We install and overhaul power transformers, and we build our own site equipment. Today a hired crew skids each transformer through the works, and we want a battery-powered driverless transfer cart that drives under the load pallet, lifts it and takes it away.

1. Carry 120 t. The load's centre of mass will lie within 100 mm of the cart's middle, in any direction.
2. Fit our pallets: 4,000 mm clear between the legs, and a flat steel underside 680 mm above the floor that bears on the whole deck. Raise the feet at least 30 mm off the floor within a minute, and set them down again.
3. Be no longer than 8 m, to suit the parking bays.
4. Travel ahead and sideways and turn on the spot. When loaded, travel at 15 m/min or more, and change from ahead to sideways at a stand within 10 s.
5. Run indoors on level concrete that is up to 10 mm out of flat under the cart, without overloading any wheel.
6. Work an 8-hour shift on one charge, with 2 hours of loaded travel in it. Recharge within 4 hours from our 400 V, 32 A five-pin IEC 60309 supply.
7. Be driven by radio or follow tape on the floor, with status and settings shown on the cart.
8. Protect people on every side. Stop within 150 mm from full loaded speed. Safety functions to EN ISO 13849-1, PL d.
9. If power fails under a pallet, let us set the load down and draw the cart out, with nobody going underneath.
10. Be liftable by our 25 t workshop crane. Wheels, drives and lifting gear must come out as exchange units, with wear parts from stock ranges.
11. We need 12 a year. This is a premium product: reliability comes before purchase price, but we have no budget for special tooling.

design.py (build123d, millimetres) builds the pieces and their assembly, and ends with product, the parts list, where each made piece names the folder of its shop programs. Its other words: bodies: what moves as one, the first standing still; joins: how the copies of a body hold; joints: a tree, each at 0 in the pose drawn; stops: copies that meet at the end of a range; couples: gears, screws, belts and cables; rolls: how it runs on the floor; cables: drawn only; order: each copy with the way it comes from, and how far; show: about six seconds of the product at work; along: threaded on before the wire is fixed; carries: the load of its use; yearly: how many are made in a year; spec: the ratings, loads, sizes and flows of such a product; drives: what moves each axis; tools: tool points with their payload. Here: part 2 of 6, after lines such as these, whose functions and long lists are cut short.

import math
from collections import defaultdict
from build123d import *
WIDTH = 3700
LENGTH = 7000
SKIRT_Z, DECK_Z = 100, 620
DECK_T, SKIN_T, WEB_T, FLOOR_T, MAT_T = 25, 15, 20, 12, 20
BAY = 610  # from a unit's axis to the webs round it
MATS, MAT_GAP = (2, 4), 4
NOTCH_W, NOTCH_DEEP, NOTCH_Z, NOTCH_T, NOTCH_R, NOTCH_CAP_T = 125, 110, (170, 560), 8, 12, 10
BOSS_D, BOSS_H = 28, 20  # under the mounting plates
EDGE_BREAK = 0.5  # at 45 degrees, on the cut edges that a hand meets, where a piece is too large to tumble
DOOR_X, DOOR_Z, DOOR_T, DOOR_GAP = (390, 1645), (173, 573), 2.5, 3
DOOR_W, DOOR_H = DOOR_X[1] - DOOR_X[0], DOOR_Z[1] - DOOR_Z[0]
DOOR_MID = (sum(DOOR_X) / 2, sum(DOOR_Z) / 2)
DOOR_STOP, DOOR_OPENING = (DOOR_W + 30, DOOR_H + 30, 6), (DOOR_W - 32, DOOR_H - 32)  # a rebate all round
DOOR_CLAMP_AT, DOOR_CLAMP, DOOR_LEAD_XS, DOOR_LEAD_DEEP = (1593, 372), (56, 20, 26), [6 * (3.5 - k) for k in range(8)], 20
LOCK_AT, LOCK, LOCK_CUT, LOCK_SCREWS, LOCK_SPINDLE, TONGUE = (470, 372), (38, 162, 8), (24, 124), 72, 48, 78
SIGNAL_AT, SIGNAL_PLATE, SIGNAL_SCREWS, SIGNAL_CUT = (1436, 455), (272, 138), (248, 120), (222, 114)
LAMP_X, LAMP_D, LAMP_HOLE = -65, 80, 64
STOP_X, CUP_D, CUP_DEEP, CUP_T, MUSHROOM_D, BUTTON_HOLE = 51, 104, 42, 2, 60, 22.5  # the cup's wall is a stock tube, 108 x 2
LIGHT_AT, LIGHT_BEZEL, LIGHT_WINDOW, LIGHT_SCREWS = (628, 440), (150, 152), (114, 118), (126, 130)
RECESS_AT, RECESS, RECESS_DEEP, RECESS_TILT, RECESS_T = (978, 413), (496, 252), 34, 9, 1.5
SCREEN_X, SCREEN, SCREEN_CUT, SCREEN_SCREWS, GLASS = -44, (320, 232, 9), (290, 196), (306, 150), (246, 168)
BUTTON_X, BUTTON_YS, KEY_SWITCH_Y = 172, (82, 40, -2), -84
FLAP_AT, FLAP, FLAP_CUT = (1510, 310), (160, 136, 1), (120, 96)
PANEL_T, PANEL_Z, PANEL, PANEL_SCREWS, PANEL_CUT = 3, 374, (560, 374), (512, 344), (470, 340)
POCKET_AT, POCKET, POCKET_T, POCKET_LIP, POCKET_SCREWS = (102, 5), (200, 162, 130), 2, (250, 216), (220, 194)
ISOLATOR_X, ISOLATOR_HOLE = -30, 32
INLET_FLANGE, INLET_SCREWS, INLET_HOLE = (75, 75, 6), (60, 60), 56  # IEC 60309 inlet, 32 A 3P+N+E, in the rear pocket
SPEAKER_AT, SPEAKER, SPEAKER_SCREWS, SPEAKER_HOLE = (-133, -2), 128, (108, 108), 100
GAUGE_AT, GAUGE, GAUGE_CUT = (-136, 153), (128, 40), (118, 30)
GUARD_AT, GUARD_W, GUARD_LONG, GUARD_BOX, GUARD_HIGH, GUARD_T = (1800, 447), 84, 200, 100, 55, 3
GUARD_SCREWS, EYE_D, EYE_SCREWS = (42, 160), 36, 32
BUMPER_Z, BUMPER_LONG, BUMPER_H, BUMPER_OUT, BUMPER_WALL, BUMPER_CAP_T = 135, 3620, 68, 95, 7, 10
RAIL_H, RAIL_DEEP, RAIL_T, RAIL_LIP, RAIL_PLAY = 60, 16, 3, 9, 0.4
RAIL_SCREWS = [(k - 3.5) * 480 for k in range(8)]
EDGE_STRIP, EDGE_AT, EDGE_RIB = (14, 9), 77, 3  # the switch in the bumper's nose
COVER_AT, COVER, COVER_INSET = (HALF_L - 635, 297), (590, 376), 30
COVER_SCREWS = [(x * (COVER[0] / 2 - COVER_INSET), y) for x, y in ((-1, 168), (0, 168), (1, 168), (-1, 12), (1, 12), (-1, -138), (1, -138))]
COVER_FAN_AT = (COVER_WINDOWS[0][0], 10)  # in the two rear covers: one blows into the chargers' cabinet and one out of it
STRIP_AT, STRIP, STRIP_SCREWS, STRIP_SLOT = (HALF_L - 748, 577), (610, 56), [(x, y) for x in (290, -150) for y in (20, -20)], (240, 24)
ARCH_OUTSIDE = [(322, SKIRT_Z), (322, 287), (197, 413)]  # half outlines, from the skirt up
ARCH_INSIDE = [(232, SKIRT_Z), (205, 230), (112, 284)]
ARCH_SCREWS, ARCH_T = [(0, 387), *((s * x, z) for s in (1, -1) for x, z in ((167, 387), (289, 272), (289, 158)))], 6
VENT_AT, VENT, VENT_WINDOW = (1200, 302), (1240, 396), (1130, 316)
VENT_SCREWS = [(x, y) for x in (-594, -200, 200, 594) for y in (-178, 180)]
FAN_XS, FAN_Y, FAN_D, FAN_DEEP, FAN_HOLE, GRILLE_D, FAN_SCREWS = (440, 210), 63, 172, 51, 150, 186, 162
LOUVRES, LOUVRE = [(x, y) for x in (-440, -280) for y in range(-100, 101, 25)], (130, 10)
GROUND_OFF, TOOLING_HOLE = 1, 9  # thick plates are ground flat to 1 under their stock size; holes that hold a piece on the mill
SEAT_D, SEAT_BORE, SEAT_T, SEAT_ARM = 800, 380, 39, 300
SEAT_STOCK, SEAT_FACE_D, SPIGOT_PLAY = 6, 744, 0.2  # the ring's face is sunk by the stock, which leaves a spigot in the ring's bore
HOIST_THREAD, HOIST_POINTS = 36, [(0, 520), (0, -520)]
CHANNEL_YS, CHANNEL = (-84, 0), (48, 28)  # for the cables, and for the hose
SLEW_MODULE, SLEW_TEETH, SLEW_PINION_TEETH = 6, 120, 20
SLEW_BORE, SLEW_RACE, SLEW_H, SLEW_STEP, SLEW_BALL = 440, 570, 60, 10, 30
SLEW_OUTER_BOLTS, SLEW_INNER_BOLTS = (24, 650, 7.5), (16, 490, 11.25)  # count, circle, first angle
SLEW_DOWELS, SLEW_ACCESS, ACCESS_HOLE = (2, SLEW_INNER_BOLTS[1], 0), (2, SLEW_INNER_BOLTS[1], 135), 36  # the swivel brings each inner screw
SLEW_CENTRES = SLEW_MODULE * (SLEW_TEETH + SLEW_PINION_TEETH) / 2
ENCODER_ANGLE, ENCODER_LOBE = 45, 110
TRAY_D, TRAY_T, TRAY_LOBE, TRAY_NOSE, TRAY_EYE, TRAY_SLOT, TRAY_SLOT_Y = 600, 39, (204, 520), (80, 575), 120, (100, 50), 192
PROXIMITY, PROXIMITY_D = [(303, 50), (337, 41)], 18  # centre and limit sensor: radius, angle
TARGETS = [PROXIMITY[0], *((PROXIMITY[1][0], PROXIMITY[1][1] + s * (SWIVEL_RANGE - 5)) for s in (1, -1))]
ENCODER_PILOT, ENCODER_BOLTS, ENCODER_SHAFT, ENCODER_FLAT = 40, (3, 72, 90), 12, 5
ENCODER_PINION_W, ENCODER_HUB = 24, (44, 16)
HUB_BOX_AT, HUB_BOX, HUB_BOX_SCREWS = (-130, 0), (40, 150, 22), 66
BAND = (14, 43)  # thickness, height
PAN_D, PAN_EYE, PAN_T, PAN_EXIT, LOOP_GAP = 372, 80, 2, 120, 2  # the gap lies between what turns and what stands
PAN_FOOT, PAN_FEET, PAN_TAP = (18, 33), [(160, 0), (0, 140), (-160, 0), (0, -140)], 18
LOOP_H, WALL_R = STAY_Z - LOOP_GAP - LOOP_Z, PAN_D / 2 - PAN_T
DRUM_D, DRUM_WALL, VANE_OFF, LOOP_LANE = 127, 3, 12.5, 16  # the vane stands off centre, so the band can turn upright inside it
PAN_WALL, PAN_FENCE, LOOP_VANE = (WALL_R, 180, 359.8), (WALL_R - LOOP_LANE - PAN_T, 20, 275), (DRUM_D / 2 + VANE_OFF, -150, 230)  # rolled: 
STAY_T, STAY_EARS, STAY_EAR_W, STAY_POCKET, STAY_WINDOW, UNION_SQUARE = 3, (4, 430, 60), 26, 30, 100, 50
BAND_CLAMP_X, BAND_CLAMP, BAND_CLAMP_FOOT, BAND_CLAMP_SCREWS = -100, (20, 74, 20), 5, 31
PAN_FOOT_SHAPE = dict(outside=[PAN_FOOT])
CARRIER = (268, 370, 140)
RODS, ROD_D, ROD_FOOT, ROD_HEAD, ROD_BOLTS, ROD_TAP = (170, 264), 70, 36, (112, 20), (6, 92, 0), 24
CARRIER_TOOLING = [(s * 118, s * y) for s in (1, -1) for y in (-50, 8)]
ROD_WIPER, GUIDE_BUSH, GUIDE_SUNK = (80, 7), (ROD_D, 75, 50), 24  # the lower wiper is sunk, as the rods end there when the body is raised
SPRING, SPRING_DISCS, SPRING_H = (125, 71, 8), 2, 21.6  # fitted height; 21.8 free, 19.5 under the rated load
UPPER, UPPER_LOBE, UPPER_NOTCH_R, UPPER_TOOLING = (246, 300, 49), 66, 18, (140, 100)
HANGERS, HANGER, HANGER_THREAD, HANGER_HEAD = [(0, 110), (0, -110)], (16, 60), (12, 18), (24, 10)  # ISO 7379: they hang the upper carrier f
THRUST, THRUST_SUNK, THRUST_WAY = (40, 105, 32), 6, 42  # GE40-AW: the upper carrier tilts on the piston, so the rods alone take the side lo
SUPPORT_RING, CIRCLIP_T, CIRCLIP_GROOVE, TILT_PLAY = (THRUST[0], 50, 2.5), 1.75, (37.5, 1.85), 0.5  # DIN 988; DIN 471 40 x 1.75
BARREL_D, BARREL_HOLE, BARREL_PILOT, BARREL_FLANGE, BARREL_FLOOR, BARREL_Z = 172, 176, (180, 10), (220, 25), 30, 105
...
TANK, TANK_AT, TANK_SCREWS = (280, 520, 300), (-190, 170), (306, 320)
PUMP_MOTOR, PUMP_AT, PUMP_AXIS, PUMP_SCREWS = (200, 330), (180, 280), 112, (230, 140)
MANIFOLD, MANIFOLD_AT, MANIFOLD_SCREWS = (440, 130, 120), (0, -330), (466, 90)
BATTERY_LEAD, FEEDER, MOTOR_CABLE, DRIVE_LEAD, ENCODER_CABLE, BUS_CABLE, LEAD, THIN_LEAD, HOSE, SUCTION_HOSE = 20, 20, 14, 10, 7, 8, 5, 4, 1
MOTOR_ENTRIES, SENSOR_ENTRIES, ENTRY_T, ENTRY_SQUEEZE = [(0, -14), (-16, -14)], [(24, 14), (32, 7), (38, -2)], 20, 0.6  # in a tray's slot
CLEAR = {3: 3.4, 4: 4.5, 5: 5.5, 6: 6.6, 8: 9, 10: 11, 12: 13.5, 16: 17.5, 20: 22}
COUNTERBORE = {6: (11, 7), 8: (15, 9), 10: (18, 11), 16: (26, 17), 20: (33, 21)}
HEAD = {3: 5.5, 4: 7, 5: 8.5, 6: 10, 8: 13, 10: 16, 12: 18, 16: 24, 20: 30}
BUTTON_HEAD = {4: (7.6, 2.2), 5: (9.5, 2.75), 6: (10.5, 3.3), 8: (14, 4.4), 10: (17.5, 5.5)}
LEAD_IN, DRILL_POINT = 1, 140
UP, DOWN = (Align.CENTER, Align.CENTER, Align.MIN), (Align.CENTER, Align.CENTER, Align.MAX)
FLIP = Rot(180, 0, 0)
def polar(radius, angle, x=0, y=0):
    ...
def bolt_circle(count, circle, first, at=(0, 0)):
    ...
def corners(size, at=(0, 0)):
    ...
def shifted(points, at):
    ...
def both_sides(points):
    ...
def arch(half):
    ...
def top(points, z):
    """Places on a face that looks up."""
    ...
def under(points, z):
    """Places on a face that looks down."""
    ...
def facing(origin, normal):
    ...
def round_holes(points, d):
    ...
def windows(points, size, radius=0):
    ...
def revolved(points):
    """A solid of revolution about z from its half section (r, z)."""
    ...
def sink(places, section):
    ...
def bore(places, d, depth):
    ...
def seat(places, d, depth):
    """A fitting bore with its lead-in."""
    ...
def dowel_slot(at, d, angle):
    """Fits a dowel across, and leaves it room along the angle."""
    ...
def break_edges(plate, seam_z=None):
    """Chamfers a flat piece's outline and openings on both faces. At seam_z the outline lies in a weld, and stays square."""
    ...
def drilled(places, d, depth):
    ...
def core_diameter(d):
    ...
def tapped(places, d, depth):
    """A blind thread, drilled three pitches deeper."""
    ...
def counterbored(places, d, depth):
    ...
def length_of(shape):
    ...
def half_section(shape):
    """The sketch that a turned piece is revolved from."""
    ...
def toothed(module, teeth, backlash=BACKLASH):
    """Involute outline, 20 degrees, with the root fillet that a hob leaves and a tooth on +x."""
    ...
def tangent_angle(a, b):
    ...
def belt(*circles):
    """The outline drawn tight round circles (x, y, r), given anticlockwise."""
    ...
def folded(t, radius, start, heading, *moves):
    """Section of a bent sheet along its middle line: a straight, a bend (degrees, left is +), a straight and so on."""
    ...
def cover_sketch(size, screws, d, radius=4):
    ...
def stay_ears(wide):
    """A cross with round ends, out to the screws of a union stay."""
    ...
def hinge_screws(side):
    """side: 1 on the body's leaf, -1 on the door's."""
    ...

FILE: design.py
def make_corner_block():
    """Bevels the deck's corner and roofs the notch; its origin is the notch's inner corner."""
    with BuildPart() as block:
        with BuildSketch():
            Polygon((NOTCH_R, 0), (NOTCH_W, 0), (0, NOTCH_DEEP), (0, NOTCH_R), align=None)
        extrude(amount=DECK_Z - NOTCH_Z[1])
    return block.part


def make_door_stop():
    with BuildPart() as stop:
        with BuildSketch():
            RectangleRounded(*DOOR_STOP[:2], 3)
            windows([(0, 0)], DOOR_OPENING, 6)
        extrude(amount=DOOR_STOP[2])
    return stop.part


def seat_sketch():
    with BuildSketch() as outline:
        Circle(SEAT_D / 2)
        Rectangle(SEAT_ARM, 2 * BAY - 2)
        round_holes([(0, 0)], SEAT_BORE)
    return outline.sketch


SEAT_SPIGOT = SLEW_RACE + 2 - SPIGOT_PLAY


def make_seat():
    """Carries a slewing ring on its face at z = 0. A portable mill cuts that face and the spigot in the welded body."""
    spigot, rim = SEAT_SPIGOT / 2, SEAT_FACE_D / 2
    with BuildPart() as ring:
        extrude(Plane.XY.offset(-SEAT_STOCK) * seat_sketch(), SEAT_STOCK + SEAT_T)
        add(revolved([(spigot - LEAD_IN, -SEAT_STOCK), (spigot, LEAD_IN - SEAT_STOCK), (spigot, 0), (rim, 0), (rim, -SEAT_STOCK)]), mode=Mode.SUBTRACT)
        bore(top(bolt_circle(*SLEW_OUTER_BOLTS), SEAT_T), CLEAR[20], SEAT_T)
        bore(top(bolt_circle(*SLEW_ACCESS), SEAT_T), ACCESS_HOLE, SEAT_STOCK + SEAT_T)
        bore(top(HOIST_POINTS, SEAT_T), HOIST_THREAD, SEAT_STOCK + SEAT_T)
        with Locations(*[(-SEAT_D / 2, y, SEAT_T) for y in CHANNEL_YS]):
            Box(SEAT_D, *CHANNEL, align=DOWN, mode=Mode.SUBTRACT)
        extrude(Plane.XY.offset(SEAT_T) * stay_ears(STAY_POCKET), -CHANNEL[1], mode=Mode.SUBTRACT)
        bore(top(bolt_circle(*STAY_EARS), SEAT_T), 8, SEAT_STOCK + SEAT_T)
    return ring.part


def make_stop_pin():
    with BuildPart() as pin:
        revolve(half_section(STOP_PIN_SHAPE), Axis.Z)
    return pin.part


def make_boss():
    with BuildPart() as boss:
        revolve(half_section(BOSS_SHAPE), Axis.Z)
        bore([Pos(0, 0, BOSS_H)], 8, BOSS_H)
    return boss.part


def make_floor_rail():
    with BuildPart() as rail:
        with BuildSketch():
            Rectangle(*FLOOR_RAIL[:2])
            round_holes([(0, s * FLOOR_RAIL_SCREWS[1] / 2) for s in (1, -1)], 12)
        extrude(amount=FLOOR_RAIL[2])
    return rail.part


MAT = (WIDTH / MATS[0] - MAT_GAP, LENGTH / MATS[1] - MAT_GAP)


def make_deck_mat():
    with BuildPart() as mat:
        with BuildSketch():
            RectangleRounded(*MAT, 10)
        extrude(amount=MAT_T)
    return mat.part


def make_corner_mat():
    x, y = MAT[0] / 2, MAT[1] / 2
    with BuildPart() as mat:
        with BuildSketch():
            RectangleRounded(*MAT, 10)
            Polygon((x, y), (x - NOTCH_W, y), (x, y - NOTCH_DEEP), align=None, mode=Mode.SUBTRACT)
        extrude(amount=MAT_T)
    return mat.part


# ================================================================ doors, panels and covers
def door_body(side):
    """A folded door with the cut-outs that all four have. side: 1 hinged on the right, -1 on the left."""
    at = lambda points: [(side * x, y) for x, y in points]
    flat_w, flat_h, leg = DOOR_W - 4 * DOOR_T, DOOR_H - 4 * DOOR_T, SKIN_T - 2 * DOOR_T
    pan = lambda flat: folded(DOOR_T, DOOR_T, (-flat / 2 - 1.5 * DOOR_T, -SKIN_T), 90, leg, -90, flat, -90, leg)
    middle = Pos(side * DOOR_MID[0], DOOR_MID[1])
    with BuildPart() as door:
        extrude(middle * (Plane.XZ * pan(flat_w)), flat_h / 2, both=True)
        extrude(middle * (Plane.YZ * pan(flat_h)), flat_w / 2, both=True)
        with BuildSketch():
            for centre, size in ((SIGNAL_AT, SIGNAL_CUT), (LIGHT_AT, LIGHT_WINDOW), (LOCK_AT, LOCK_CUT)):
                with Locations(*at([centre])):
                    RectangleRounded(*size, 6)
        extrude(amount=-DOOR_T, mode=Mode.SUBTRACT)
        bore(top(at(corners(SIGNAL_SCREWS, SIGNAL_AT) + hinge_screws(-1)), 0), CLEAR[6], DOOR_T)
        bore(top(at(corners(LIGHT_SCREWS, LIGHT_AT)), 0), CLEAR[6], DOOR_T)
        bore(top(at([(LOCK_AT[0], LOCK_AT[1] + s * LOCK_SCREWS) for s in (1, -1)]), 0), CLEAR[4], DOOR_T)
    return door.part


def make_right_door():
    with BuildPart() as door:
        add(door_body(1))
    return door.part


def make_left_door():
    with BuildPart() as door:
        add(door_body(-1))
    return door.part


def screen_window():
    with BuildSketch() as outline:
        with Locations((-RECESS_AT[0], RECESS_AT[1])):
            RectangleRounded(RECESS[0] - 1, RECESS[1] - 1, 2)
    return outline.sketch


def make_control_door():
    with BuildPart() as door:
        add(door_body(-1))
        extrude(screen_window(), -DOOR_T, mode=Mode.SUBTRACT)
        chamfer(door.edges(Select.LAST).group_by(Axis.Z)[-1], EDGE_BREAK)
        with BuildSketch():
            with Locations((-FLAP_AT[0], FLAP_AT[1])):
                RectangleRounded(*FLAP_CUT, 6)
        extrude(amount=-DOOR_T, mode=Mode.SUBTRACT)
    return door.part


def make_blanking_plate():
    with BuildPart() as plate:
        with BuildSketch():
            RectangleRounded(*FLAP[:2], 3)
        extrude(amount=FLAP[2])
        break_edges(plate, seam_z=0)
    return plate.part


def make_screen_recess():
    """A sloping tray behind the control door; z = 0 is the face that the screen sits on."""
    t, tilt = RECESS_T, math.radians(RECESS_TILT)
    flat_w, flat_h, leg = RECESS[0] - 2 * t, (RECESS[1] - 2 * t) / math.cos(tilt), 3 * RECESS_DEEP
    with BuildPart() as tray:
        extrude(Plane.XZ * folded(t, t, (0, -t / 2), 0, flat_w / 2, 90, leg), flat_h / 2, both=True)
        mirror(about=Plane.YZ)
        extrude(Plane.YZ * folded(t, t, (0, -t / 2), 0, flat_h / 2, 90 + RECESS_TILT, leg), flat_w / 2, both=True)
        extrude(Plane.YZ * folded(t, t, (0, -t / 2), 180, flat_h / 2, RECESS_TILT - 90, leg), flat_w / 2, both=True)
        split(bisect_by=Plane(Rot(RECESS_TILT, 0, 0) * Pos(0, 0, RECESS_DEEP)), keep=Keep.BOTTOM)
        with BuildSketch():
            with Locations((SCREEN_X, 0)):
                RectangleRounded(*SCREEN_CUT, 2)
        extrude(amount=-t, mode=Mode.SUBTRACT)
        bore(top(corners(SCREEN_SCREWS, (SCREEN_X, 0)), 0), CLEAR[4], t)
        bore(top([(BUTTON_X, y) for y in (*BUTTON_YS, KEY_SWITCH_Y)], 0), BUTTON_HOLE, t)
    return tray.part


def make_signal_plate():
    with BuildPart() as plate:
        with BuildSketch():
            add(cover_sketch(SIGNAL_PLATE, corners(SIGNAL_SCREWS), 6))
            round_holes([(LAMP_X, 0)], LAMP_HOLE)
            round_holes([(STOP_X, 0)], CUP_D - 1)
        extrude(amount=DOOR_T)
    return plate.part


def make_stop_cup():
    """Sinks the stop button below the door's face; z = 0 is its floor."""
    return make_sleeve(CUP_D, CUP_D + 2 * CUP_T, CUP_DEEP)


def make_cup_floor():
    with BuildPart() as floor:
        with BuildSketch():
            Circle(CUP_D / 2 + CUP_T)
            round_holes([(0, 0)], BUTTON_HOLE)
        extrude(amount=-CUP_T)
    return floor.part


def make_light_bezel():
    with BuildPart() as bezel:
        with BuildSketch():
            add(cover_sketch(LIGHT_BEZEL, corners(LIGHT_SCREWS), 6))
            windows([(0, 0)], LIGHT_WINDOW, 6)
        extrude(amount=DOOR_T)
    return bezel.part


def make_middle_panel():
    with BuildPart() as panel:
        with BuildSketch():
            add(cover_sketch(PANEL, corners(PANEL_SCREWS), 8))
            windows([POCKET_AT], (POCKET[0] + 2 * POCKET_T + 1, POCKET[1] + 4 * POCKET_T))
            windows([GAUGE_AT], GAUGE_CUT)
            round_holes([SPEAKER_AT], SPEAKER_HOLE)
            round_holes(corners(POCKET_SCREWS, POCKET_AT), CLEAR[6])
            round_holes(corners(SPEAKER_SCREWS, SPEAKER_AT), CLEAR[4])
        extrude(amount=PANEL_T)
        break_edges(panel)
    return panel.part


def pocket_body():
    """A folded box behind the middle panel's face at z = 0."""
    t, (wide, high, deep) = POCKET_T, POCKET
    lip = (POCKET_LIP[1] - high) / 2 - 2 * t
    with BuildPart() as pocket:
        extrude(Plane.YZ * folded(t, t, (0, -deep - t / 2), 0, high / 2 - t, 90, deep - 2 * t, -90, lip), wide / 2 - t, both=True)
        with Locations((0, POCKET_LIP[1] / 2 - lip / 2, 0)):
            Box(POCKET_LIP[0], lip, t, align=UP)
        mirror(about=Plane.XZ)
        for heading, turn in ((0, 90), (180, -90)):
            extrude(Plane.XZ * folded(t, t, (0, -deep - t / 2), heading, wide / 2 - t, turn, deep - t), high / 2 - t, both=True)
        bore(top(corners(POCKET_SCREWS), t), CLEAR[6], t)
    return pocket.part


def make_pocket():
    with BuildPart() as pocket:
        add(pocket_body())
        bore(top([(ISOLATOR_X, 0)], -POCKET[2]), ISOLATOR_HOLE, POCKET_T)
    return pocket.part


def make_charging_pocket():
    with BuildPart() as pocket:
        add(pocket_body())
        bore(top([(ISOLATOR_X, 0)], -POCKET[2]), INLET_HOLE, POCKET_T)
        bore(top(corners(INLET_SCREWS, (ISOLATOR_X, 0)), -POCKET[2]), CLEAR[4], POCKET_T)
    return pocket.part


def make_sensor_guard():
    t = GUARD_T
    with BuildPart() as guard:
        section = folded(t, t, (0, GUARD_HIGH - t / 2), 0, GUARD_BOX / 2 - 2 * t, -90, GUARD_HIGH - 4 * t, 90, (GUARD_LONG - GUARD_BOX) / 2 - t)
        extrude(Plane.YZ * section, GUARD_W / 2, both=True)
        mirror(about=Plane.XZ)
        extrude(Plane.XZ * folded(t, t, (0, GUARD_HIGH - t / 2), 0, GUARD_W / 2, -90, GUARD_HIGH - 2 * t - 1), GUARD_BOX / 2 - 2 * t, both=True)
        bore(top(corners(GUARD_SCREWS), t), CLEAR[8], t)
        bore([Pos(0, 0, GUARD_HIGH)], EYE_D + 2, t)
        bore(top(both_sides([(EYE_SCREWS, 0)]), GUARD_HIGH), CLEAR[4], t)
    return guard.part


def make_side_cover():
    with BuildPart() as cover:
        extrude(cover_sketch(COVER, COVER_SCREWS, 8, 8), PANEL_T)
        break_edges(cover)
    return cover.part


COVER_FAN_SCREWS = shifted([(0, s * FAN_SCREWS / 2) for s in (1, -1)], COVER_FAN_AT)


def make_fan_cover():
    with BuildPart() as cover:
        with BuildSketch():
            add(cover_sketch(COVER, COVER_SCREWS, 8, 8))
            round_holes([COVER_FAN_AT], FAN_HOLE)
            round_holes(COVER_FAN_SCREWS, CLEAR[4])
        extrude(amount=PANEL_T)
        break_edges(cover)
    return cover.part


def make_cover_strip():
    with BuildPart() as strip:
        extrude(cover_sketch(STRIP, STRIP_SCREWS, 5), PANEL_T)
        break_edges(strip)
    return strip.part


def fan_screws():
    return [(x, FAN_Y + s * FAN_SCREWS / 2) for x in FAN_XS for s in (1, -1)]


def make_vent_panel():
    with BuildPart() as panel:
        with BuildSketch():
            add(cover_sketch(VENT, VENT_SCREWS, 8, 8))
            round_holes([(x, FAN_Y) for x in FAN_XS], FAN_HOLE)
            round_holes(fan_screws(), CLEAR[4])
            with Locations(*LOUVRES):
                SlotOverall(*LOUVRE, mode=Mode.SUBTRACT)
        extrude(amount=PANEL_T)
        break_edges(panel)
    return panel.part


def make_arch_guard():
    with BuildPart() as guard:
        with BuildSketch() as outline:
            Polygon(*arch(ARCH_OUTSIDE), align=None)
            Polygon(*arch(ARCH_INSIDE), align=None, mode=Mode.SUBTRACT)
            fillet([v for v in outline.vertices() if v.Y > SKIRT_Z + 1], 40)
            round_holes(ARCH_SCREWS, CLEAR[8])
        extrude(amount=ARCH_T)
    return guard.part


def rail_section():
    with BuildSketch() as section:
        Rectangle(RAIL_H, RAIL_DEEP, align=(Align.CENTER, Align.MIN))
        windows([(0, RAIL_DEEP / 2)], (RAIL_H - 2 * RAIL_T, RAIL_DEEP - 2 * RAIL_T))
        windows([(0, RAIL_DEEP)], (RAIL_H - 2 * RAIL_LIP, RAIL_DEEP))
    return section.sketch


def make_bumper_rail():
    with BuildPart() as rail:
        extrude(Plane.YZ * rail_section(), BUMPER_LONG / 2, both=True)
        bore(top([(x, 0) for x in RAIL_SCREWS], RAIL_T), CLEAR[6], RAIL_T)
    return rail.part


def nose(high, back, out):
    """A D-shaped outline from its flat back to its round nose."""
    with BuildSketch() as outline:
        with BuildLine():
            Polyline((high / 2, out - high / 2), (high / 2, back), (-high / 2, back), (-high / 2, out - high / 2))
            ThreePointArc((-high / 2, out - high / 2), (0, out), (high / 2, out - high / 2))
        make_face()
    return outline.sketch


BUMPER_FLOOR = RAIL_DEEP + BUMPER_WALL


def bumper_section():
    with BuildSketch() as section:
        add(nose(BUMPER_H, RAIL_DEEP, BUMPER_OUT))
        add(nose(BUMPER_H - 2 * BUMPER_WALL, BUMPER_FLOOR, BUMPER_OUT - BUMPER_WALL), mode=Mode.SUBTRACT)
        with Locations((0, EDGE_AT)):
            Rectangle(BUMPER_H - 2 * BUMPER_WALL - 4, EDGE_RIB, align=(Align.CENTER, Align.MAX))
        with Locations((0, RAIL_DEEP / 2)):
            Rectangle(RAIL_H - 2 * RAIL_T - 2 * RAIL_PLAY, RAIL_DEEP - 2 * RAIL_T - RAIL_PLAY)
            Rectangle(RAIL_H - 2 * RAIL_LIP - 2 * RAIL_PLAY, RAIL_DEEP / 2, align=(Align.CENTER, Align.MIN))
        windows([(0, RAIL_T)], (14, 9))
    return section.sketch


def make_bumper():
    with BuildPart() as bumper:
        extrude(Plane.YZ * bumper_section(), BUMPER_LONG / 2, both=True)
    return bumper.part


def make_bumper_cap():
    with BuildPart() as cap:
        with BuildSketch():
            add(nose(BUMPER_H, 1, BUMPER_OUT))
            round_holes([(0, EDGE_AT + EDGE_STRIP[1] / 2)], 8)
        extrude(amount=BUMPER_CAP_T)
    return cap.part


# ================================================================ mounting plates
def device_screws(name, at=(0, 0)):
    long, wide = DEVICES[name][:2]
    return shifted([(s * (long + FOOT) / 2, s * (wide / 2 - 12)) for s in (1, -1)], at)


def mounting_sketch(size, bosses, layout):
    with BuildSketch() as outline:
        add(cover_sketch(size, corners(bosses), 8))
        for name, at in layout:
            round_holes(device_screws(name, at), 6)
    return outline.sketch


def make_power_plate():
    with BuildPart() as plate:
        extrude(mounting_sketch(CABINET_PLATE, CABINET_BOSSES, POWER_LAYOUT), MOUNT_T)
    return plate.part


def make_control_plate():
    with BuildPart() as plate:
        extrude(mounting_sketch(CABINET_PLATE, CABINET_BOSSES, CONTROL_LAYOUT), MOUNT_T)
        bore(top(shifted(BOARD_HOLES, BOARD_AT), MOUNT_T), 3, MOUNT_T)
    return plate.part


def make_charger_plate():
    with BuildPart() as plate:
        extrude(mounting_sketch(CABINET_PLATE, CABINET_BOSSES, CHARGER_LAYOUT), MOUNT_T)
    return plate.part


def make_drive_plate():
    with BuildPart() as plate:
        extrude(mounting_sketch(DRIVE_PLATE, DRIVE_BOSSES, DRIVE_LAYOUT), MOUNT_T)
    return plate.part


PACK_SCREWS = {"tank": corners(TANK_SCREWS, TANK_AT), "motor": corners(PUMP_SCREWS, PUMP_AT), "manifold": corners(MANIFOLD_SCREWS, MANIFOLD_AT)}


def make_power_pack_base():
    with BuildPart() as base:
        with BuildSketch():
            add(cover_sketch(PACK_BASE, corners(FLOOR_RAIL_SCREWS), 12, 10))
            round_holes(sum(PACK_SCREWS.values(), []), 8)
        extrude(amount=PACK_BASE[2])
    return base.part


def make_valve_board():
    with BuildPart() as board:
        with BuildSketch():
            Rectangle(*BOARD[:2])
            round_holes(BOARD_HOLES, 3.2)
        extrude(amount=BOARD[2])
    return board.part


# ================================================================ swivel and lift
ENCODER_AT, STEER_ATS = polar(SLEW_CENTRES, ENCODER_ANGLE), [(0, s * SLEW_CENTRES) for s in (-1, 1)]
ROD_SCREWS = [point for at in corners(RODS) for point in bolt_circle(*ROD_BOLTS, at)]
ENCODER_SCREWS = bolt_circle(*ENCODER_BOLTS[:2], ENCODER_BOLTS[2] + ENCODER_ANGLE - 90, ENCODER_AT)
STEER_SCREWS = [point for at in STEER_ATS for point in bolt_circle(*GEARBOX_BOLTS, at)]
HUB_BOX_HOLES = [(HUB_BOX_AT[0], s * HUB_BOX_SCREWS) for s in (1, -1)]
SENSOR_HOLES = [STROKE_SENSOR_AT, *(polar(*p) for p in PROXIMITY)]
RING_HOLE_AT, RING_SLOT_AT = bolt_circle(*SLEW_DOWELS)  # one of the slewing ring's dowels locates it; the other clocks it, in a slot that points at the first
HANGER_TAP, HANGER_SUNK = HANGER_THREAD[1] + 4, UPPER[2] + SPRING_H - HANGER[1]


def tray_sketch():
    with BuildSketch() as outline:
        Circle(TRAY_D / 2)
        RectangleRounded(TRAY_LOBE[0], 2 * TRAY_LOBE[1], 25)
        RectangleRounded(TRAY_NOSE[0], TRAY_NOSE[1], 4, align=(Align.CENTER, Align.MIN))
        with Locations(polar(SLEW_CENTRES / 2, ENCODER_ANGLE)):
            SlotCenterToCenter(SLEW_CENTRES, ENCODER_LOBE, rotation=ENCODER_ANGLE)
        round_holes([(0, 0)], TRAY_EYE)
        with Locations((0, TRAY_SLOT_Y), (0, -TRAY_SLOT_Y)):
            SlotOverall(*TRAY_SLOT, mode=Mode.SUBTRACT)
    return outline.sketch

def make_tray():
    with BuildPart() as tray:
        extrude(tray_sketch(), TRAY_T)
        bore(top(bolt_circle(*SLEW_INNER_BOLTS), TRAY_T), 20, TRAY_T)
        bore(top(SENSOR_HOLES, TRAY_T), PROXIMITY_D, TRAY_T)
        tapped(top(HUB_BOX_HOLES, TRAY_T), 5, 12)
        tapped(top(PAN_FEET, TRAY_T), 6, PAN_TAP)
        seat(top(corners(RODS), TRAY_T), ROD_D, TRAY_T)
        tapped(top(ROD_SCREWS, TRAY_T), 12, ROD_TAP)
        seat(under([ENCODER_AT], 0), ENCODER_PILOT, TRAY_T)
        tapped(under(ENCODER_SCREWS, 0), 5, 12)
        seat(under(STEER_ATS, 0), *GEARBOX_PILOT)
        bore(under(STEER_ATS, 0), GEARBOX_HOLE, TRAY_T)
        tapped(under(STEER_SCREWS, 0), 12, GEARBOX_TAP)
        tapped(under(HANGERS, 0), HANGER_THREAD[0], HANGER_TAP)
        seat(top([RING_HOLE_AT], TRAY_T), DOWEL[0], TRAY_T)
        extrude(Plane.XY.offset(TRAY_T) * dowel_slot(RING_SLOT_AT, DOWEL[0], SLEW_DOWELS[2]), -DOWEL[1] / 2 - 1, mode=Mode.SUBTRACT)
        chamfer(tray.edges(Select.LAST).group_by(Axis.Z)[-1], LEAD_IN)
    return tray.part


def make_guide_rod():
    """With the body raised it takes 3.4 kN m under the tray when the brakes fall in, and 6.9 (210 MPa) at the drives' peak."""
    with BuildPart() as rod:
        revolve(half_section(ROD_SHAPE), Axis.Z)
        bore(top(bolt_circle(*ROD_BOLTS), length_of(ROD_SHAPE)), CLEAR[12], ROD_HEAD[1])
    return rod.part


UPPER_ROD_HOLE = ROD_D + 1


def upper_sketch():
    with BuildSketch() as outline:
        RectangleRounded(*UPPER[:2], 40)
        with Locations(*corners(RODS)):
            Circle(UPPER_LOBE)
        round_holes([(UPPER[0] / 2 + 3, STROKE_SENSOR_AT[1])], 2 * UPPER_NOTCH_R)
    return outline.sketch


def make_upper_carrier():
    with BuildPart() as carrier:
        extrude(upper_sketch(), UPPER[2])
        seat(under([(0, 0)], 0), THRUST[1], THRUST_SUNK)
        seat(under([(0, 0)], THRUST_SUNK), THRUST_WAY, UPPER[2])
        seat(top(corners(RODS), UPPER[2]), UPPER_ROD_HOLE, UPPER[2])
        bore(under(HANGERS, 0), COUNTERBORE[HANGER[0]][0], HANGER_SUNK)
        bore(under(HANGERS, 0), CLEAR[HANGER[0]], UPPER[2])
        bore(under(corners(UPPER_TOOLING), 0), TOOLING_HOLE, UPPER[2])
    return carrier.part


def make_lower_carrier():
    wide, long, high = CARRIER
    with BuildPart() as carrier:
        Box(wide, long, high, align=UP)
        bore([Pos(0, 0, high)], BARREL_HOLE, high)
        seat([Pos(0, 0, high)], *BARREL_PILOT)
        tapped(top(bolt_circle(*CYLINDER_BOLTS), high), 10, 24)
        bore(top([STROKE_SENSOR_AT], high), STROKE_HOLE, high)
        bore(top([STROKE_SENSOR_AT], high), STROKE_MAGNET[0], SPACER_SUNK)
        seat(top(corners(RODS), high), *ROD_WIPER)
        seat(top(corners(RODS), high - ROD_WIPER[1]), GUIDE_BUSH[1], high)
        seat(under(corners(RODS), 0), ROD_WIPER[0], GUIDE_SUNK)
        bore(under(CARRIER_TOOLING, 0), TOOLING_HOLE, high)
        seat([facing((0, s * long / 2, high / 2), (0, s, 0)) for s in (1, -1)], PIN_SEAT[0], PIN_SEAT[1] + 1)
        bore([facing((0, s * (PIN_Y - 1), high / 2), (0, s, 0)) for s in (1, -1)], PIN_THREAD, PIN_TAP)
    return carrier.part


def make_barrel():
    with BuildPart() as barrel:
        revolve(half_section(BARREL_SHAPE), Axis.Z)
        bore(top(bolt_circle(*CYLINDER_BOLTS), BARREL_LONG), CLEAR[10], BARREL_FLANGE[1])
    return barrel.part


def make_piston():
    with BuildPart() as piston:
        revolve(half_section(PISTON_SHAPE), Axis.Z)
        bore([Pos(0, 0, length_of(PISTON_SHAPE))], OIL_PORT[0], OIL_PORT[2])
    return piston.part


BREATHER_SEAT, BREATHER_WAY = facing((0, BARREL_FLANGE[0] / 2, VENT_Z), (0, 1, 0)), BARREL_FLANGE[0] / 2 - VENT_R + 1


def make_gland():
    high, (thread, pitch, deep) = length_of(GLAND_SHAPE), BREATHER_THREAD
    with BuildPart() as gland:
        revolve(half_section(GLAND_SHAPE), Axis.Z)
        bore(top(bolt_circle(*CYLINDER_BOLTS), high), CLEAR[10], GLAND_T)
        drilled(under([(0, VENT_R)], 0), VENT_D, VENT_Z)
        drilled([BREATHER_SEAT], thread - pitch, BREATHER_WAY)
        bore([BREATHER_SEAT], thread, deep)
    return gland.part


# ================================================================ cable loop
BAND_IN, BAND_OUT = (DRUM_D + BAND[0] + 1) / 2, WALL_R - LOOP_LANE / 2  # the middle of the band on the drum, and at the wall
BAND_CLAMP_AT = (BAND_CLAMP_X, (BAND[0] - BAND[1]) / 2 - BAND_IN)
BAND_CLAMP_HOLES = [(0, BAND_CLAMP_SCREWS), (0, -BAND_CLAMP_SCREWS)]


def rolled_strip(radius, first, arc):
    with BuildPart() as strip:
        with BuildSketch(Plane.XZ.rotated((0, 0, first))):
            with Locations((radius, 0)):
                Rectangle(PAN_T, LOOP_H, align=Align.MIN)
        revolve(axis=Axis.Z, revolution_arc=arc)
    return strip.part


def make_pan_floor():
    """The cables leave by its two notches, over the tray's slots."""
    with BuildSketch() as exits:
        Rectangle(PAN_EXIT, 2 * PAN_D)
        Circle(WALL_R - LOOP_LANE, mode=Mode.SUBTRACT)
    with BuildPart() as floor:
        with BuildSketch():
            Circle(PAN_D / 2)
            add(exits.sketch, mode=Mode.SUBTRACT)
            round_holes([(0, 0)], PAN_EYE)
            round_holes(PAN_FEET, COUNTERBORE[6][0])
        extrude(amount=PAN_T)
    return floor.part


def make_pan_wall():
    return rolled_strip(*PAN_WALL)


def make_pan_fence():
    """Holds the band's outer end against the wall."""
    return rolled_strip(*PAN_FENCE)


def make_pan_foot():
    with BuildPart() as foot:
        revolve(half_section(PAN_FOOT_SHAPE), Axis.Z)
        counterbored([Pos(0, 0, PAN_FOOT[1])], 6, PAN_FOOT[1])
    return foot.part


def make_loop_drum():
    return make_sleeve(DRUM_D - 2 * DRUM_WALL, DRUM_D, LOOP_H)


def make_loop_vane():
    """Holds the band's inner end against the drum."""
    return rolled_strip(*LOOP_VANE)


def make_union_stay():
    """Roofs the loop. Its window keeps the rotary union's housing from turning, lets it rise on the disc springs, and leaves the hose's nut free all round."""
    fork = UNION_SQUARE + 3
    with BuildSketch() as way_down:
        with Locations((VANE_OFF, 0)):
            Circle(LOOP_VANE[0])
        Rectangle(PAN_D, PAN_D, align=(Align.MIN, Align.CENTER), mode=Mode.INTERSECT)
        Circle(DRUM_D / 2, mode=Mode.SUBTRACT)
    with BuildPart() as stay:
        with BuildSketch():
            Circle(PAN_D / 2)
            add(stay_ears(STAY_EAR_W))
            add(way_down.sketch, mode=Mode.SUBTRACT)
            windows([(fork / 4 - STAY_WINDOW / 2, 0)], (fork / 2 + STAY_WINDOW, fork), 3)
            round_holes(bolt_circle(*STAY_EARS), CLEAR[8])
            round_holes(shifted(BAND_CLAMP_HOLES, BAND_CLAMP_AT), 4)
        extrude(amount=STAY_T)
    return stay.part


# ================================================================ rocker and wheel drive
def make_rocker_pin():
    with BuildPart() as pin:
        revolve(half_section(PIN_SHAPE), Axis.Z)
        bore([Pos(0, 0, length_of(PIN_SHAPE))], PIN_BORE, length_of(PIN_SHAPE) - PIN_GRIP)
        bore([Pos(0, 0, PIN_GRIP)], CLEAR[PIN_THREAD], PIN_GRIP)
    return pin.part


def make_rocker_bush():
    """Bought plain; its grease hole is drilled through the nipple's thread once it is pressed in."""
    with BuildPart() as bush:
        revolve(half_section(BUSH_SHAPE), Axis.Z)
        bore([facing((0, -BUSH_D, BUSH_OUT + BEAM_T / 2), (0, -1, 0))], GREASE_WAY, BUSH_D)
    return bush.part


BEAM_TAP, NIPPLE_SEAT = 36, facing((0, -BEAM_H / 2, BEAM_T / 2), (0, -1, 0))


def make_rocker_beam():
    with BuildPart() as beam:
        Box(2 * CHEEK_X, BEAM_H, BEAM_T, align=UP)
        break_edges(beam)
        sunk = BUSH_FLANGE[1] - BUSH_OUT
        seat(under([(0, 0)], 0), BUSH_FLANGE[0] + 1, sunk)
        seat(under([(0, 0)], sunk), BUSH_D, BEAM_T)
        bore(under(BEAM_TOOLING, 0), TOOLING_HOLE, BEAM_T)
        sink([NIPPLE_SEAT], [(4, 0), (4, -NIPPLE_TAP), (3.5, -NIPPLE_TAP), (3.5, -BEAM_H / 2)])  # M8 x 1
        for s in (1, -1):
            tapped([facing((s * CHEEK_X, y, BEAM_T / 2), (s, 0, 0)) for y in BEAM_BOLTS], 20, BEAM_TAP)
            seat([facing((s * CHEEK_X, 0, BEAM_T / 2), (s, 0, 0))], DOWEL[0], DOWEL[1] / 2)
    return beam.part


def case_sketch(inset=0):
    return belt((0, 0, CASE_RS[0] - inset), (MOTOR_AT, 0, CASE_RS[1] - inset))


def case_screws():
    big, small = (r - CASE_RIM / 2 for r in CASE_RS)
    angle = -tangent_angle((0, 0, big), (MOTOR_AT, 0, small))
    a, b = polar(big, angle), polar(small, angle, MOTOR_AT)
    half = [polar(big, 128), a, ((a[0] + b[0]) / 2, (a[1] + b[1]) / 2), b]
    return [(-big, 0), *half, (MOTOR_AT + small, 0), *((x, -y) for x, y in reversed(half))]


CASE_DOWEL_AT, CASE_TAP = polar(CASE_RS[0] - CASE_RIM / 2, 154), 20
# The idler's pin locates the case. The dowel only clocks it, in a slot that points at that pin.
CASE_SLOT_ANGLE = math.degrees(math.atan2(-CASE_DOWEL_AT[1], IDLER_AT - CASE_DOWEL_AT[0]))
CHEEK_BOLTS = [(s * BEAM_Y, y) for s in (1, -1) for y in BEAM_BOLTS]
CHEEK_DOWELS = both_sides([(BEAM_Y, 0)])
CHEEK_TOOLING = [case_screws()[k] for k in (1, 3, 7, 9)]


def cheek_sketch():
    hub, (far, near) = (0, 0, CASE_RS[0]), CHEEK_CORNERS
    low = lambda c: (c[0], -c[1], c[2])
    return belt(hub, low(far), far, hub, near, low(near))


def make_cheek():
    """One side of the rocker, and the back of the gear case."""
    with BuildPart() as cheek:
        extrude(cheek_sketch(), CHEEK_T)
        break_edges(cheek)
        seat([Pos(0, 0, CHEEK_T)], AXLE_FLANGE[0], AXLE_SEAT)
        bore([Pos(0, 0, CHEEK_T - AXLE_SEAT)], *AXLE_SEAT_RELIEF)
        bore(under(bolt_circle(*AXLE_BOLTS), 0), 16, CHEEK_T)
        counterbored(top(CHEEK_BOLTS, CHEEK_T), 20, CHEEK_T)
        seat(under(CHEEK_DOWELS, 0), DOWEL[0], DOWEL[1] / 2 + 1)
        seat([Pos(IDLER_AT, 0, CHEEK_T)], IDLER_PIN_D, IDLER_PIN_SEAT)
        seat(under([(MOTOR_AT, 0)], 0), *GEARBOX_PILOT)
        bore([Pos(MOTOR_AT, 0, CHEEK_T)], NEEDLE_SHOULDER, CHEEK_T)
        seat([Pos(MOTOR_AT, 0, CHEEK_T)], *NEEDLE_SEAT)
        tapped(under(bolt_circle(*GEARBOX_BOLTS, (MOTOR_AT, 0)), 0), 12, GEARBOX_TAP)
        tapped(top(case_screws(), CHEEK_T), 8, CASE_TAP)
        bore(top(CHEEK_TOOLING, CHEEK_T), core_diameter(8), CHEEK_T)
        seat(top([CASE_DOWEL_AT], CHEEK_T), CASE_DOWEL[0], CASE_DOWEL[1] / 2)
    return cheek.part


def make_gear_case():
    # Packed with NLGI 0 gear grease. The anaerobic sealant on its rim, the spigots and the cheek's screws has no piece
    with BuildPart() as case:
        extrude(case_sketch(), CASE_H)
        break_edges(case)
        extrude(case_sketch(CASE_RIM), CASE_DEEP, mode=Mode.SUBTRACT)
        bore([Pos(0, 0, CASE_H)], CASE_LIP, CASE_H)
        seat([Pos(0, 0, CASE_H)], *CASE_SEAL[1:])
        seat(under([(IDLER_AT, 0)], CASE_DEEP), IDLER_PIN_D, IDLER_PIN_TIP)
        seat([Pos(MOTOR_AT, 0, CASE_H)], PINION_CAP_D, CASE_LID)
        bore(top(bolt_circle(*PINION_CAP_BOLTS, (MOTOR_AT, 0)), CASE_H), 8, CASE_LID)
        extrude(dowel_slot(CASE_DOWEL_AT, CASE_DOWEL[0], CASE_SLOT_ANGLE), CASE_DOWEL[1] / 2 + 1, mode=Mode.SUBTRACT)
        chamfer(case.edges(Select.LAST).group_by(Axis.Z)[0], LEAD_IN)
        counterbored(top(case_screws(), CASE_H), 8, CASE_H)
        bore(top([CASE_PLUG], CASE_H), 16, CASE_LID)
    return case.part


def make_pinion_cap():
    with BuildPart() as cap:
        revolve(half_section(PINION_CAP_SHAPE), Axis.Z)
        bore(top(bolt_circle(*PINION_CAP_BOLTS), length_of(PINION_CAP_SHAPE)), CLEAR[8], PINION_CAP_FLANGE[1])
    return cap.part


AXLE_FILLET, AXLE_RELIEF = 3, (4, AXLE_THREAD[0] - 3)
AXLE_SHAPE["grooves"] = [(length_of(AXLE_SHAPE) - AXLE_SHAPE["outside"][-1][1], *AXLE_RELIEF)]


def make_axle():
    with BuildPart() as axle:
        revolve(half_section(AXLE_SHAPE), Axis.Z)
        root = axle.edges().filter_by(GeomType.CIRCLE).filter_by_position(Axis.Z, AXLE_FLANGE[1] - 0.1, AXLE_FLANGE[1] + 0.1)
        fillet(root.sort_by(SortBy.RADIUS)[0], AXLE_FILLET)
        bore(under(bolt_circle(*AXLE_BOLTS), 0), CLEAR[16], AXLE_FLANGE[1])
    return axle.part


GEAR_TAP, HUB_TAP, WHEEL_KEY_AT = 20, 24, sum(BEARING_XS) / 2 - HUB_X


def make_hub():
    with BuildPart() as hub:
        revolve(half_section(HUB_SHAPE), Axis.Z)
        tapped(under(bolt_circle(*GEAR_BOLTS), GEAR_SEAT[1]), 10, GEAR_TAP)
        tapped(top(bolt_circle(*CAP_BOLTS), length_of(HUB_SHAPE)), 10, HUB_TAP)
        with BuildSketch(Plane((0, HUB_D / 2, WHEEL_KEY_AT), x_dir=(0, 0, 1), z_dir=(0, 1, 0))):
            SlotOverall(WHEEL_KEY[2], WHEEL_KEY[0])
        extrude(amount=-WHEEL_KEY[3], mode=Mode.SUBTRACT)
    return hub.part


def make_hub_cap():
    with BuildPart() as cap:
        revolve(half_section(CAP_SHAPE), Axis.Z)
        bore(top(bolt_circle(*CAP_BOLTS), CAP_SPIGOT + CAP_T), CLEAR[10], CAP_T)
    return cap.part


def gear_body(shape, module, teeth):
    """A turned blank with its teeth."""
    with BuildPart() as gear:
        revolve(half_section(shape), Axis.Z)
        with BuildSketch():
            Circle(module * teeth)
            add(toothed(module, teeth), mode=Mode.SUBTRACT)
        extrude(amount=length_of(shape), mode=Mode.SUBTRACT)
    return gear.part


def make_wheel_gear():
    with BuildPart() as gear:
        add(gear_body(GEAR_SHAPE, MODULE, GEAR_TEETH))
        counterbored(under(bolt_circle(*GEAR_BOLTS), 0), 10, GEAR_W)
    return gear.part


def make_idler():
    with BuildPart() as gear:
        add(gear_body(IDLER_SHAPE, MODULE, IDLER_TEETH))
    return gear.part


def spline_outline():
    """The corners of the grooves that a broach cuts in a pinion's bore."""
    count, d, wide = SPLINE
    inner, outer = SHAFT_D / 2 - 1, d / 2 + SPLINE_ROOM
    groove = [(inner, -wide / 2), (outer, -wide / 2), (outer, wide / 2), (inner, wide / 2)]
    return [polar(y, 360 * k / count + 90, *polar(x, 360 * k / count)) for k in range(count) for x, y in groove]


def make_drive_pinion():
    with BuildPart() as gear:
        add(gear_body(PINION_SHAPE, MODULE, PINION_TEETH))
        with BuildSketch():
            Polygon(*spline_outline(), align=None)
        extrude(amount=length_of(PINION_SHAPE), mode=Mode.SUBTRACT)
    return gear.part


def make_steering_pinion():
    with BuildPart() as gear:
        add(gear_body(STEER_PINION_SHAPE, SLEW_MODULE, SLEW_PINION_TEETH))
        with BuildSketch():
            Polygon(*spline_outline(), align=None)
        extrude(amount=length_of(STEER_PINION_SHAPE), mode=Mode.SUBTRACT)
        bore([facing((0, PINION_HUB[0] / 2, PINION_SCREW_Z), (0, 1, 0))], 8, PINION_HUB[0] / 2)
    return gear.part


SET_SCREW_Z = ENCODER_PINION_W + ENCODER_HUB[1] / 2


def make_encoder_pinion():
    with BuildPart() as gear:
        add(gear_body(ENCODER_PINION_SHAPE, SLEW_MODULE, SLEW_PINION_TEETH))
        bore([facing((ENCODER_HUB[0] / 2, 0, SET_SCREW_Z), (1, 0, 0))], 6, ENCODER_HUB[0] / 2)
    return gear.part


def make_idler_pin():
    with BuildPart() as pin:
        revolve(half_section(IDLER_PIN_SHAPE), Axis.Z)
    return pin.part


# ================================================================ bought: fasteners
def key_socket(across, z, depth):
    with Locations((0, 0, z - depth)):
        add(Solid.extrude(Face(Wire.make_polygon([polar(across / math.sqrt(3), 60 * k) for k in range(6)])), (0, 0, depth)), mode=Mode.SUBTRACT)


def shank(d, long):
    tip = min(0.6, 0.12 * d)
    return [(0, -long), (d / 2 - tip, -long), (d / 2, tip - long), (d / 2, 0)]


def make_cap_screw(d, long):
    with BuildPart() as screw:
        add(revolved([*shank(d, long), (HEAD[d] / 2, 0), (HEAD[d] / 2, 0.9 * d), (0.44 * HEAD[d], d), (0, d)]))
        key_socket(0.82 * d, d, 0.55 * d)
    return screw.part


def make_button_screw(d, long):
    wide, high = BUTTON_HEAD[d]
    with BuildPart() as screw:
        with BuildSketch(Plane.XZ):
            with BuildLine():
                Polyline((0.2 * wide, high), (0, high), *shank(d, long), (wide / 2, 0), (wide / 2, 0.15 * high))
                ThreePointArc((wide / 2, 0.15 * high), (0.38 * wide, 0.66 * high), (0.2 * wide, high))
            make_face()
        revolve(axis=Axis.Z)
        key_socket(0.55 * d, high, 0.55 * high)
    return screw.part


SUNK_HEAD = 2.24  # ISO 10642, times the thread


def make_countersunk_screw(d, long):
    with BuildPart() as screw:
        add(revolved([*shank(d, long)[:3], (d / 2, (1 - SUNK_HEAD) * d / 2), (SUNK_HEAD * d / 2, 0), (0, 0)]))
        key_socket(0.66 * d, 0, 0.4 * d)
    return screw.part


def make_hexagon_bolt(d, long):
    with BuildPart() as bolt:
        with BuildSketch():
            RegularPolygon(HEAD[d] / 2, 6, major_radius=False)
        extrude(amount=0.66 * d)
        add(revolved([*shank(d, long), (0, 0)]))
    return bolt.part


def make_set_screw(d, long):
    with BuildPart() as screw:
        add(revolved([*shank(d, long), (0, 0)]))
        key_socket(d / 2, 0, 0.7 * d)
    return screw.part


def make_shoulder_screw():
    """z = 0 is the shoulder."""
    (d, long), (head, high) = HANGER, HANGER_HEAD
    with BuildPart() as screw:
        add(revolved([*shank(*HANGER_THREAD), (d / 2, 0), (d / 2, long), (head / 2, long), (head / 2, long + high - 1), (head / 2 - 1, long + high), (0, long + high)]))
        key_socket(d / 2, long + high, 0.66 * high)
    return screw.part


def make_dowel(d, long):
    with BuildPart() as pin:
        Cylinder(d / 2, long, align=UP)
        chamfer(pin.edges().filter_by(GeomType.CIRCLE), d / 10)
    return pin.part


def make_key(wide, high, long):
    with BuildPart() as key:
        with BuildSketch():
            SlotOverall(long, wide)
        extrude(amount=high)
    return key.part


def make_sleeve(bore_d, d, long):
    with BuildPart() as sleeve:
        Cylinder(d / 2, long, align=UP)
        Cylinder(bore_d / 2, long, align=UP, mode=Mode.SUBTRACT)
    return sleeve.part


def make_circlip():
    inner = CIRCLIP_GROOVE[0] / 2
    with BuildPart() as clip:
        with BuildSketch():
            with Locations((0, 0.9)):
                Circle(inner + 3.5)
            with Locations((0, -inner)):
                Rectangle(15.6, 11)
            Circle(inner, mode=Mode.SUBTRACT)
            windows([(0, -inner)], (5.6, 16))
            round_holes(both_sides([(5.3, -inner - 2.8)]), 2.5)
        extrude(amount=CIRCLIP_T)
    return clip.part


def make_lock_nut():
    with BuildPart() as nut:
        revolve(half_section(dict(outside=[LOCK_NUT], inside=[(AXLE_THREAD[0], LOCK_NUT[1])])), Axis.Z)
        with PolarLocations(LOCK_NUT[0] / 2, 4):
            Box(10, 12, LOCK_NUT[1], align=UP, mode=Mode.SUBTRACT)
    return nut.part


LOCKING_NUT = {4: (7, 3.2, 5), 6: (10, 5.2, 7)}  # ISO 10511: across flats, height of the thread, height


def make_locking_nut(d):
    across, thread, high = LOCKING_NUT[d]
    with BuildPart() as nut:
        with BuildSketch():
            RegularPolygon(across / 2, 6, major_radius=False)
        extrude(amount=thread)
        Cylinder(0.45 * across, high, align=UP)
        bore([Pos(0, 0, high)], d, high)
    return nut.part


GREASE_NIPPLE_D = 8  # thread, major diameter
GREASE_NIPPLE_DEEP = 5.5  # length of the thread
GREASE_NIPPLE_AF = 9  # hexagon, across flats
GREASE_NIPPLE_HEAD = 6.5  # diameter of the head's bead, which the coupler grips
STRAIGHT_NIPPLE = (3, 0, 3, 0)  # DIN 71412 A


def make_grease_nipple(hexagon, angle, knee, f):
    """hexagon: its height; angle: the head's lean; knee: where the head's axis leaves the thread's; f: from there to the head's foot."""
    lean = math.radians(angle)
    along = (math.sin(lean), 0, math.cos(lean))
    with BuildPart() as nipple:
        Cylinder(GREASE_NIPPLE_D / 2, GREASE_NIPPLE_DEEP, align=(Align.CENTER, Align.CENTER, Align.MAX))
        chamfer(nipple.edges().group_by(Axis.Z)[0], 0.6)
        with BuildSketch():
            RegularPolygon(GREASE_NIPPLE_AF / 2, 6, major_radius=False, rotation=30)  # a flat faces +x
        extrude(amount=hexagon)
        with BuildSketch(Plane(origin=(0, 0, knee), x_dir=(along[2], 0, -along[0]), z_dir=(0, -1, 0))):  # half the head
            Polygon((0, 0), (3, 0), (3, f), (2.45, f + 1.4), (2.45, f + 2.8), (GREASE_NIPPLE_HEAD / 2, f + 3.8), (GREASE_NIPPLE_HEAD / 2, f + 4.9), (1.6, f + 7.5), (0, f + 7.5), align=None)
        revolve(axis=Axis((0, 0, knee), along))
        with Locations(Plane(origin=(0, 0, knee), x_dir=(along[2], 0, -along[0]), z_dir=along).offset(f + 7.5)):
            Cylinder(1, 1, mode=Mode.SUBTRACT)
            with Locations((0, 0, -0.9)):
                Sphere(0.9)  # the ball that closes it
        with Locations((0, 0, -GREASE_NIPPLE_DEEP)):
            Cylinder(1.25, GREASE_NIPPLE_DEEP + knee, align=(Align.CENTER, Align.CENTER, Align.MIN), mode=Mode.SUBTRACT)
    return nipple.part


RING_TERMINAL_HOLE = 8.4  # hole in the ring
RING_TERMINAL_B = 15  # ring's outer diameter
RING_TERMINAL_T = 1  # ring thickness
RING_TERMINAL_F = 13.7  # from the stud's axis to the sleeve
RING_TERMINAL_H = 13.5  # sleeve length
RING_TERMINAL_BARREL = 5.6  # barrel's outer diameter; its bore is BARREL - 2 T
RING_TERMINAL_BARRELL = 6.2  # barrel length
RING_TERMINAL_SLEEVE = 6.7  # sleeve diameter before crimping


def make_ring_terminal_terminal():
    with BuildPart() as terminal:
        with BuildSketch():
            Circle(RING_TERMINAL_B / 2)
            with Locations((RING_TERMINAL_F / 2 - 0.1, 0)):
                Rectangle(RING_TERMINAL_F - 0.2, 0.85 * RING_TERMINAL_BARREL)  # the neck, which runs into the barrel
            Circle(RING_TERMINAL_HOLE / 2, mode=Mode.SUBTRACT)
        extrude(amount=RING_TERMINAL_T)
        with BuildSketch(Plane.YZ.offset(RING_TERMINAL_F - 0.8)):
            with Locations((0, RING_TERMINAL_BARREL / 2)):
                Circle(RING_TERMINAL_BARREL / 2)
                Circle(RING_TERMINAL_BARREL / 2 - RING_TERMINAL_T, mode=Mode.SUBTRACT)
        extrude(amount=RING_TERMINAL_BARRELL)
    return terminal.part


def make_ring_terminal_sleeve():
    with BuildPart() as sleeve:
        with BuildSketch(Plane.YZ.offset(RING_TERMINAL_F)):
            with Locations((0, RING_TERMINAL_BARREL / 2)):
                Circle(RING_TERMINAL_SLEEVE / 2)
                Circle(RING_TERMINAL_BARREL / 2 + 0.03, mode=Mode.SUBTRACT)
        extrude(amount=RING_TERMINAL_H)
        fillet(sleeve.edges().filter_by(GeomType.CIRCLE).group_by(Axis.X)[-1].sort_by(SortBy.RADIUS)[-1], 0.2)
    return sleeve.part


HEXAGON_STANDOFF_MALE_M = 3  # both threads, major diameter
HEXAGON_STANDOFF_MALE_PITCH = 0.5  # thread pitch
HEXAGON_STANDOFF_MALE_L = 10  # length of the hexagon, the height that it gives
HEXAGON_STANDOFF_MALE_STUD = 6  # stud length
HEXAGON_STANDOFF_MALE_AF = 5.5  # width across flats
HEXAGON_STANDOFF_MALE_DEPTH = 6  # female thread depth


def make_hexagon_standoff_male_standoff():
    up, down = (Align.CENTER, Align.CENTER, Align.MIN), (Align.CENTER, Align.CENTER, Align.MAX)
    with BuildPart() as standoff:
        Cylinder(0.59 * HEXAGON_STANDOFF_MALE_AF, HEXAGON_STANDOFF_MALE_L, align=up)
        chamfer(standoff.edges().filter_by(GeomType.CIRCLE), 0.08 * HEXAGON_STANDOFF_MALE_AF)  # turned ends, which cut the hexagon's corners
        with BuildSketch():
            RegularPolygon(HEXAGON_STANDOFF_MALE_AF / 2, 6, major_radius=False, rotation=30)
        extrude(amount=HEXAGON_STANDOFF_MALE_L, mode=Mode.INTERSECT)
        with Locations((0, 0, HEXAGON_STANDOFF_MALE_L)):
            Cylinder(HEXAGON_STANDOFF_MALE_M / 2, HEXAGON_STANDOFF_MALE_DEPTH, align=down, mode=Mode.SUBTRACT)  # female thread, at its major diameter
        Cylinder(HEXAGON_STANDOFF_MALE_M / 2 - 0.65 * HEXAGON_STANDOFF_MALE_PITCH, 1.5 * HEXAGON_STANDOFF_MALE_PITCH, align=down)  # undercut
        with Locations((0, 0, -1.5 * HEXAGON_STANDOFF_MALE_PITCH)):
            Cylinder(HEXAGON_STANDOFF_MALE_M / 2, HEXAGON_STANDOFF_MALE_STUD - 1.5 * HEXAGON_STANDOFF_MALE_PITCH, align=down)  # stud
        chamfer(standoff.edges().group_by(Axis.Z)[0], 0.6 * HEXAGON_STANDOFF_MALE_PITCH)
    return standoff.part

def make_door_clamp():
    """z = 0 is its adhesive face."""
    with BuildPart() as clamp:
        Box(*DOOR_CLAMP, align=DOWN)
        bore([facing((x, DOOR_CLAMP[1] / 2, DOOR_T - DOOR_LEAD_DEEP), (0, 1, 0)) for x in DOOR_LEAD_XS], LEAD, DOOR_CLAMP[1])
    return clamp.part


def make_band_clamp():
    long, wide, high = BAND_CLAMP
    with BuildPart() as clamp:
        extrude(cover_sketch((long, wide), BAND_CLAMP_HOLES, 4), BAND_CLAMP_FOOT)
        Box(long, BAND[1] + 2 * BAND_CLAMP_FOOT, high, align=UP)
        Box(long, BAND[1], BAND[0] - ENTRY_SQUEEZE, align=UP, mode=Mode.SUBTRACT)
    return clamp.part


def make_grease_plug():
    with BuildPart() as plug:
        add(revolved([*shank(16, 12), (10.5, 0), (10.5, 3), (0, 3)]))
        key_socket(8, 3, 7)
    return plug.part


BREATHER_DEEP = 7


def make_breather():
    with BuildPart() as breather:
        add(revolved([*shank(BREATHER_THREAD[0], BREATHER_DEEP), (5.5, 0), (5.5, 14), (4.5, 16), (0, 16)]))
        with BuildSketch():
            RegularPolygon(6.5, 6, major_radius=False)
        extrude(amount=5)
        bore(under([(0, 0)], -BREATHER_DEEP), VENT_D, BREATHER_DEEP + 13)
        bore([facing((6, 0, 10), (1, 0, 0))], 3, 12)
    return breather.part


# ================================================================ bought: bearings, seals, wheels and drives
def make_slewing_outer_ring():
    """z = 0 is the face on the seat."""
    with BuildPart() as ring:
        extrude(Face(toothed(SLEW_MODULE, SLEW_TEETH).outer_wire(), [Wire.make_circle(SLEW_RACE / 2 + 1)]), SLEW_H, dir=(0, 0, -1))
        with Locations((0, 0, -(SLEW_H + SLEW_STEP) / 2)):
            Torus(SLEW_RACE / 2, SLEW_BALL / 2, mode=Mode.SUBTRACT)
        bore(top(bolt_circle(*SLEW_OUTER_BOLTS), 0), 20, 36)
        bore(under([polar(*p) for p in TARGETS], -SLEW_H), 10, 12)
    return ring.part


RING_NIPPLE_WELL = (22, 12)  # under an access hole while the wheels point ahead
RING_NIPPLE_SEAT = Pos(*bolt_circle(*SLEW_ACCESS)[0], -SLEW_STEP - RING_NIPPLE_WELL[1])


def make_slewing_inner_ring():
    """With its row of balls as one bead."""
    with BuildPart() as ring:
        with Locations((0, 0, -SLEW_STEP)):
            Cylinder(SLEW_RACE / 2 - 1, SLEW_H, align=DOWN)
            Cylinder(SLEW_BORE / 2, SLEW_H, align=DOWN, mode=Mode.SUBTRACT)
        with Locations((0, 0, -(SLEW_H + SLEW_STEP) / 2)):
            Torus(SLEW_RACE / 2, SLEW_BALL / 2 - 0.1)
        counterbored(top(bolt_circle(*SLEW_INNER_BOLTS), -SLEW_STEP), 20, SLEW_H)
        seat(under(bolt_circle(*SLEW_DOWELS), -SLEW_STEP - SLEW_H), DOWEL[0], DOWEL[1] / 2)
        bore([RING_NIPPLE_SEAT * FLIP], *RING_NIPPLE_WELL)
        bore([RING_NIPPLE_SEAT], GREASE_NIPPLE_D, NIPPLE_TAP)
    return ring.part


CUP_RACE = (74, 82)  # radii of the outer raceway at its back and front


def make_bearing_cup():
    outer = BEARING[1] / 2
    with BuildPart() as cup:
        add(revolved([(CUP_RACE[0], 0), (outer - 2, 0), (outer, 2), (outer, BEARING_CUP_W), (CUP_RACE[1], BEARING_CUP_W)]))
    return cup.part
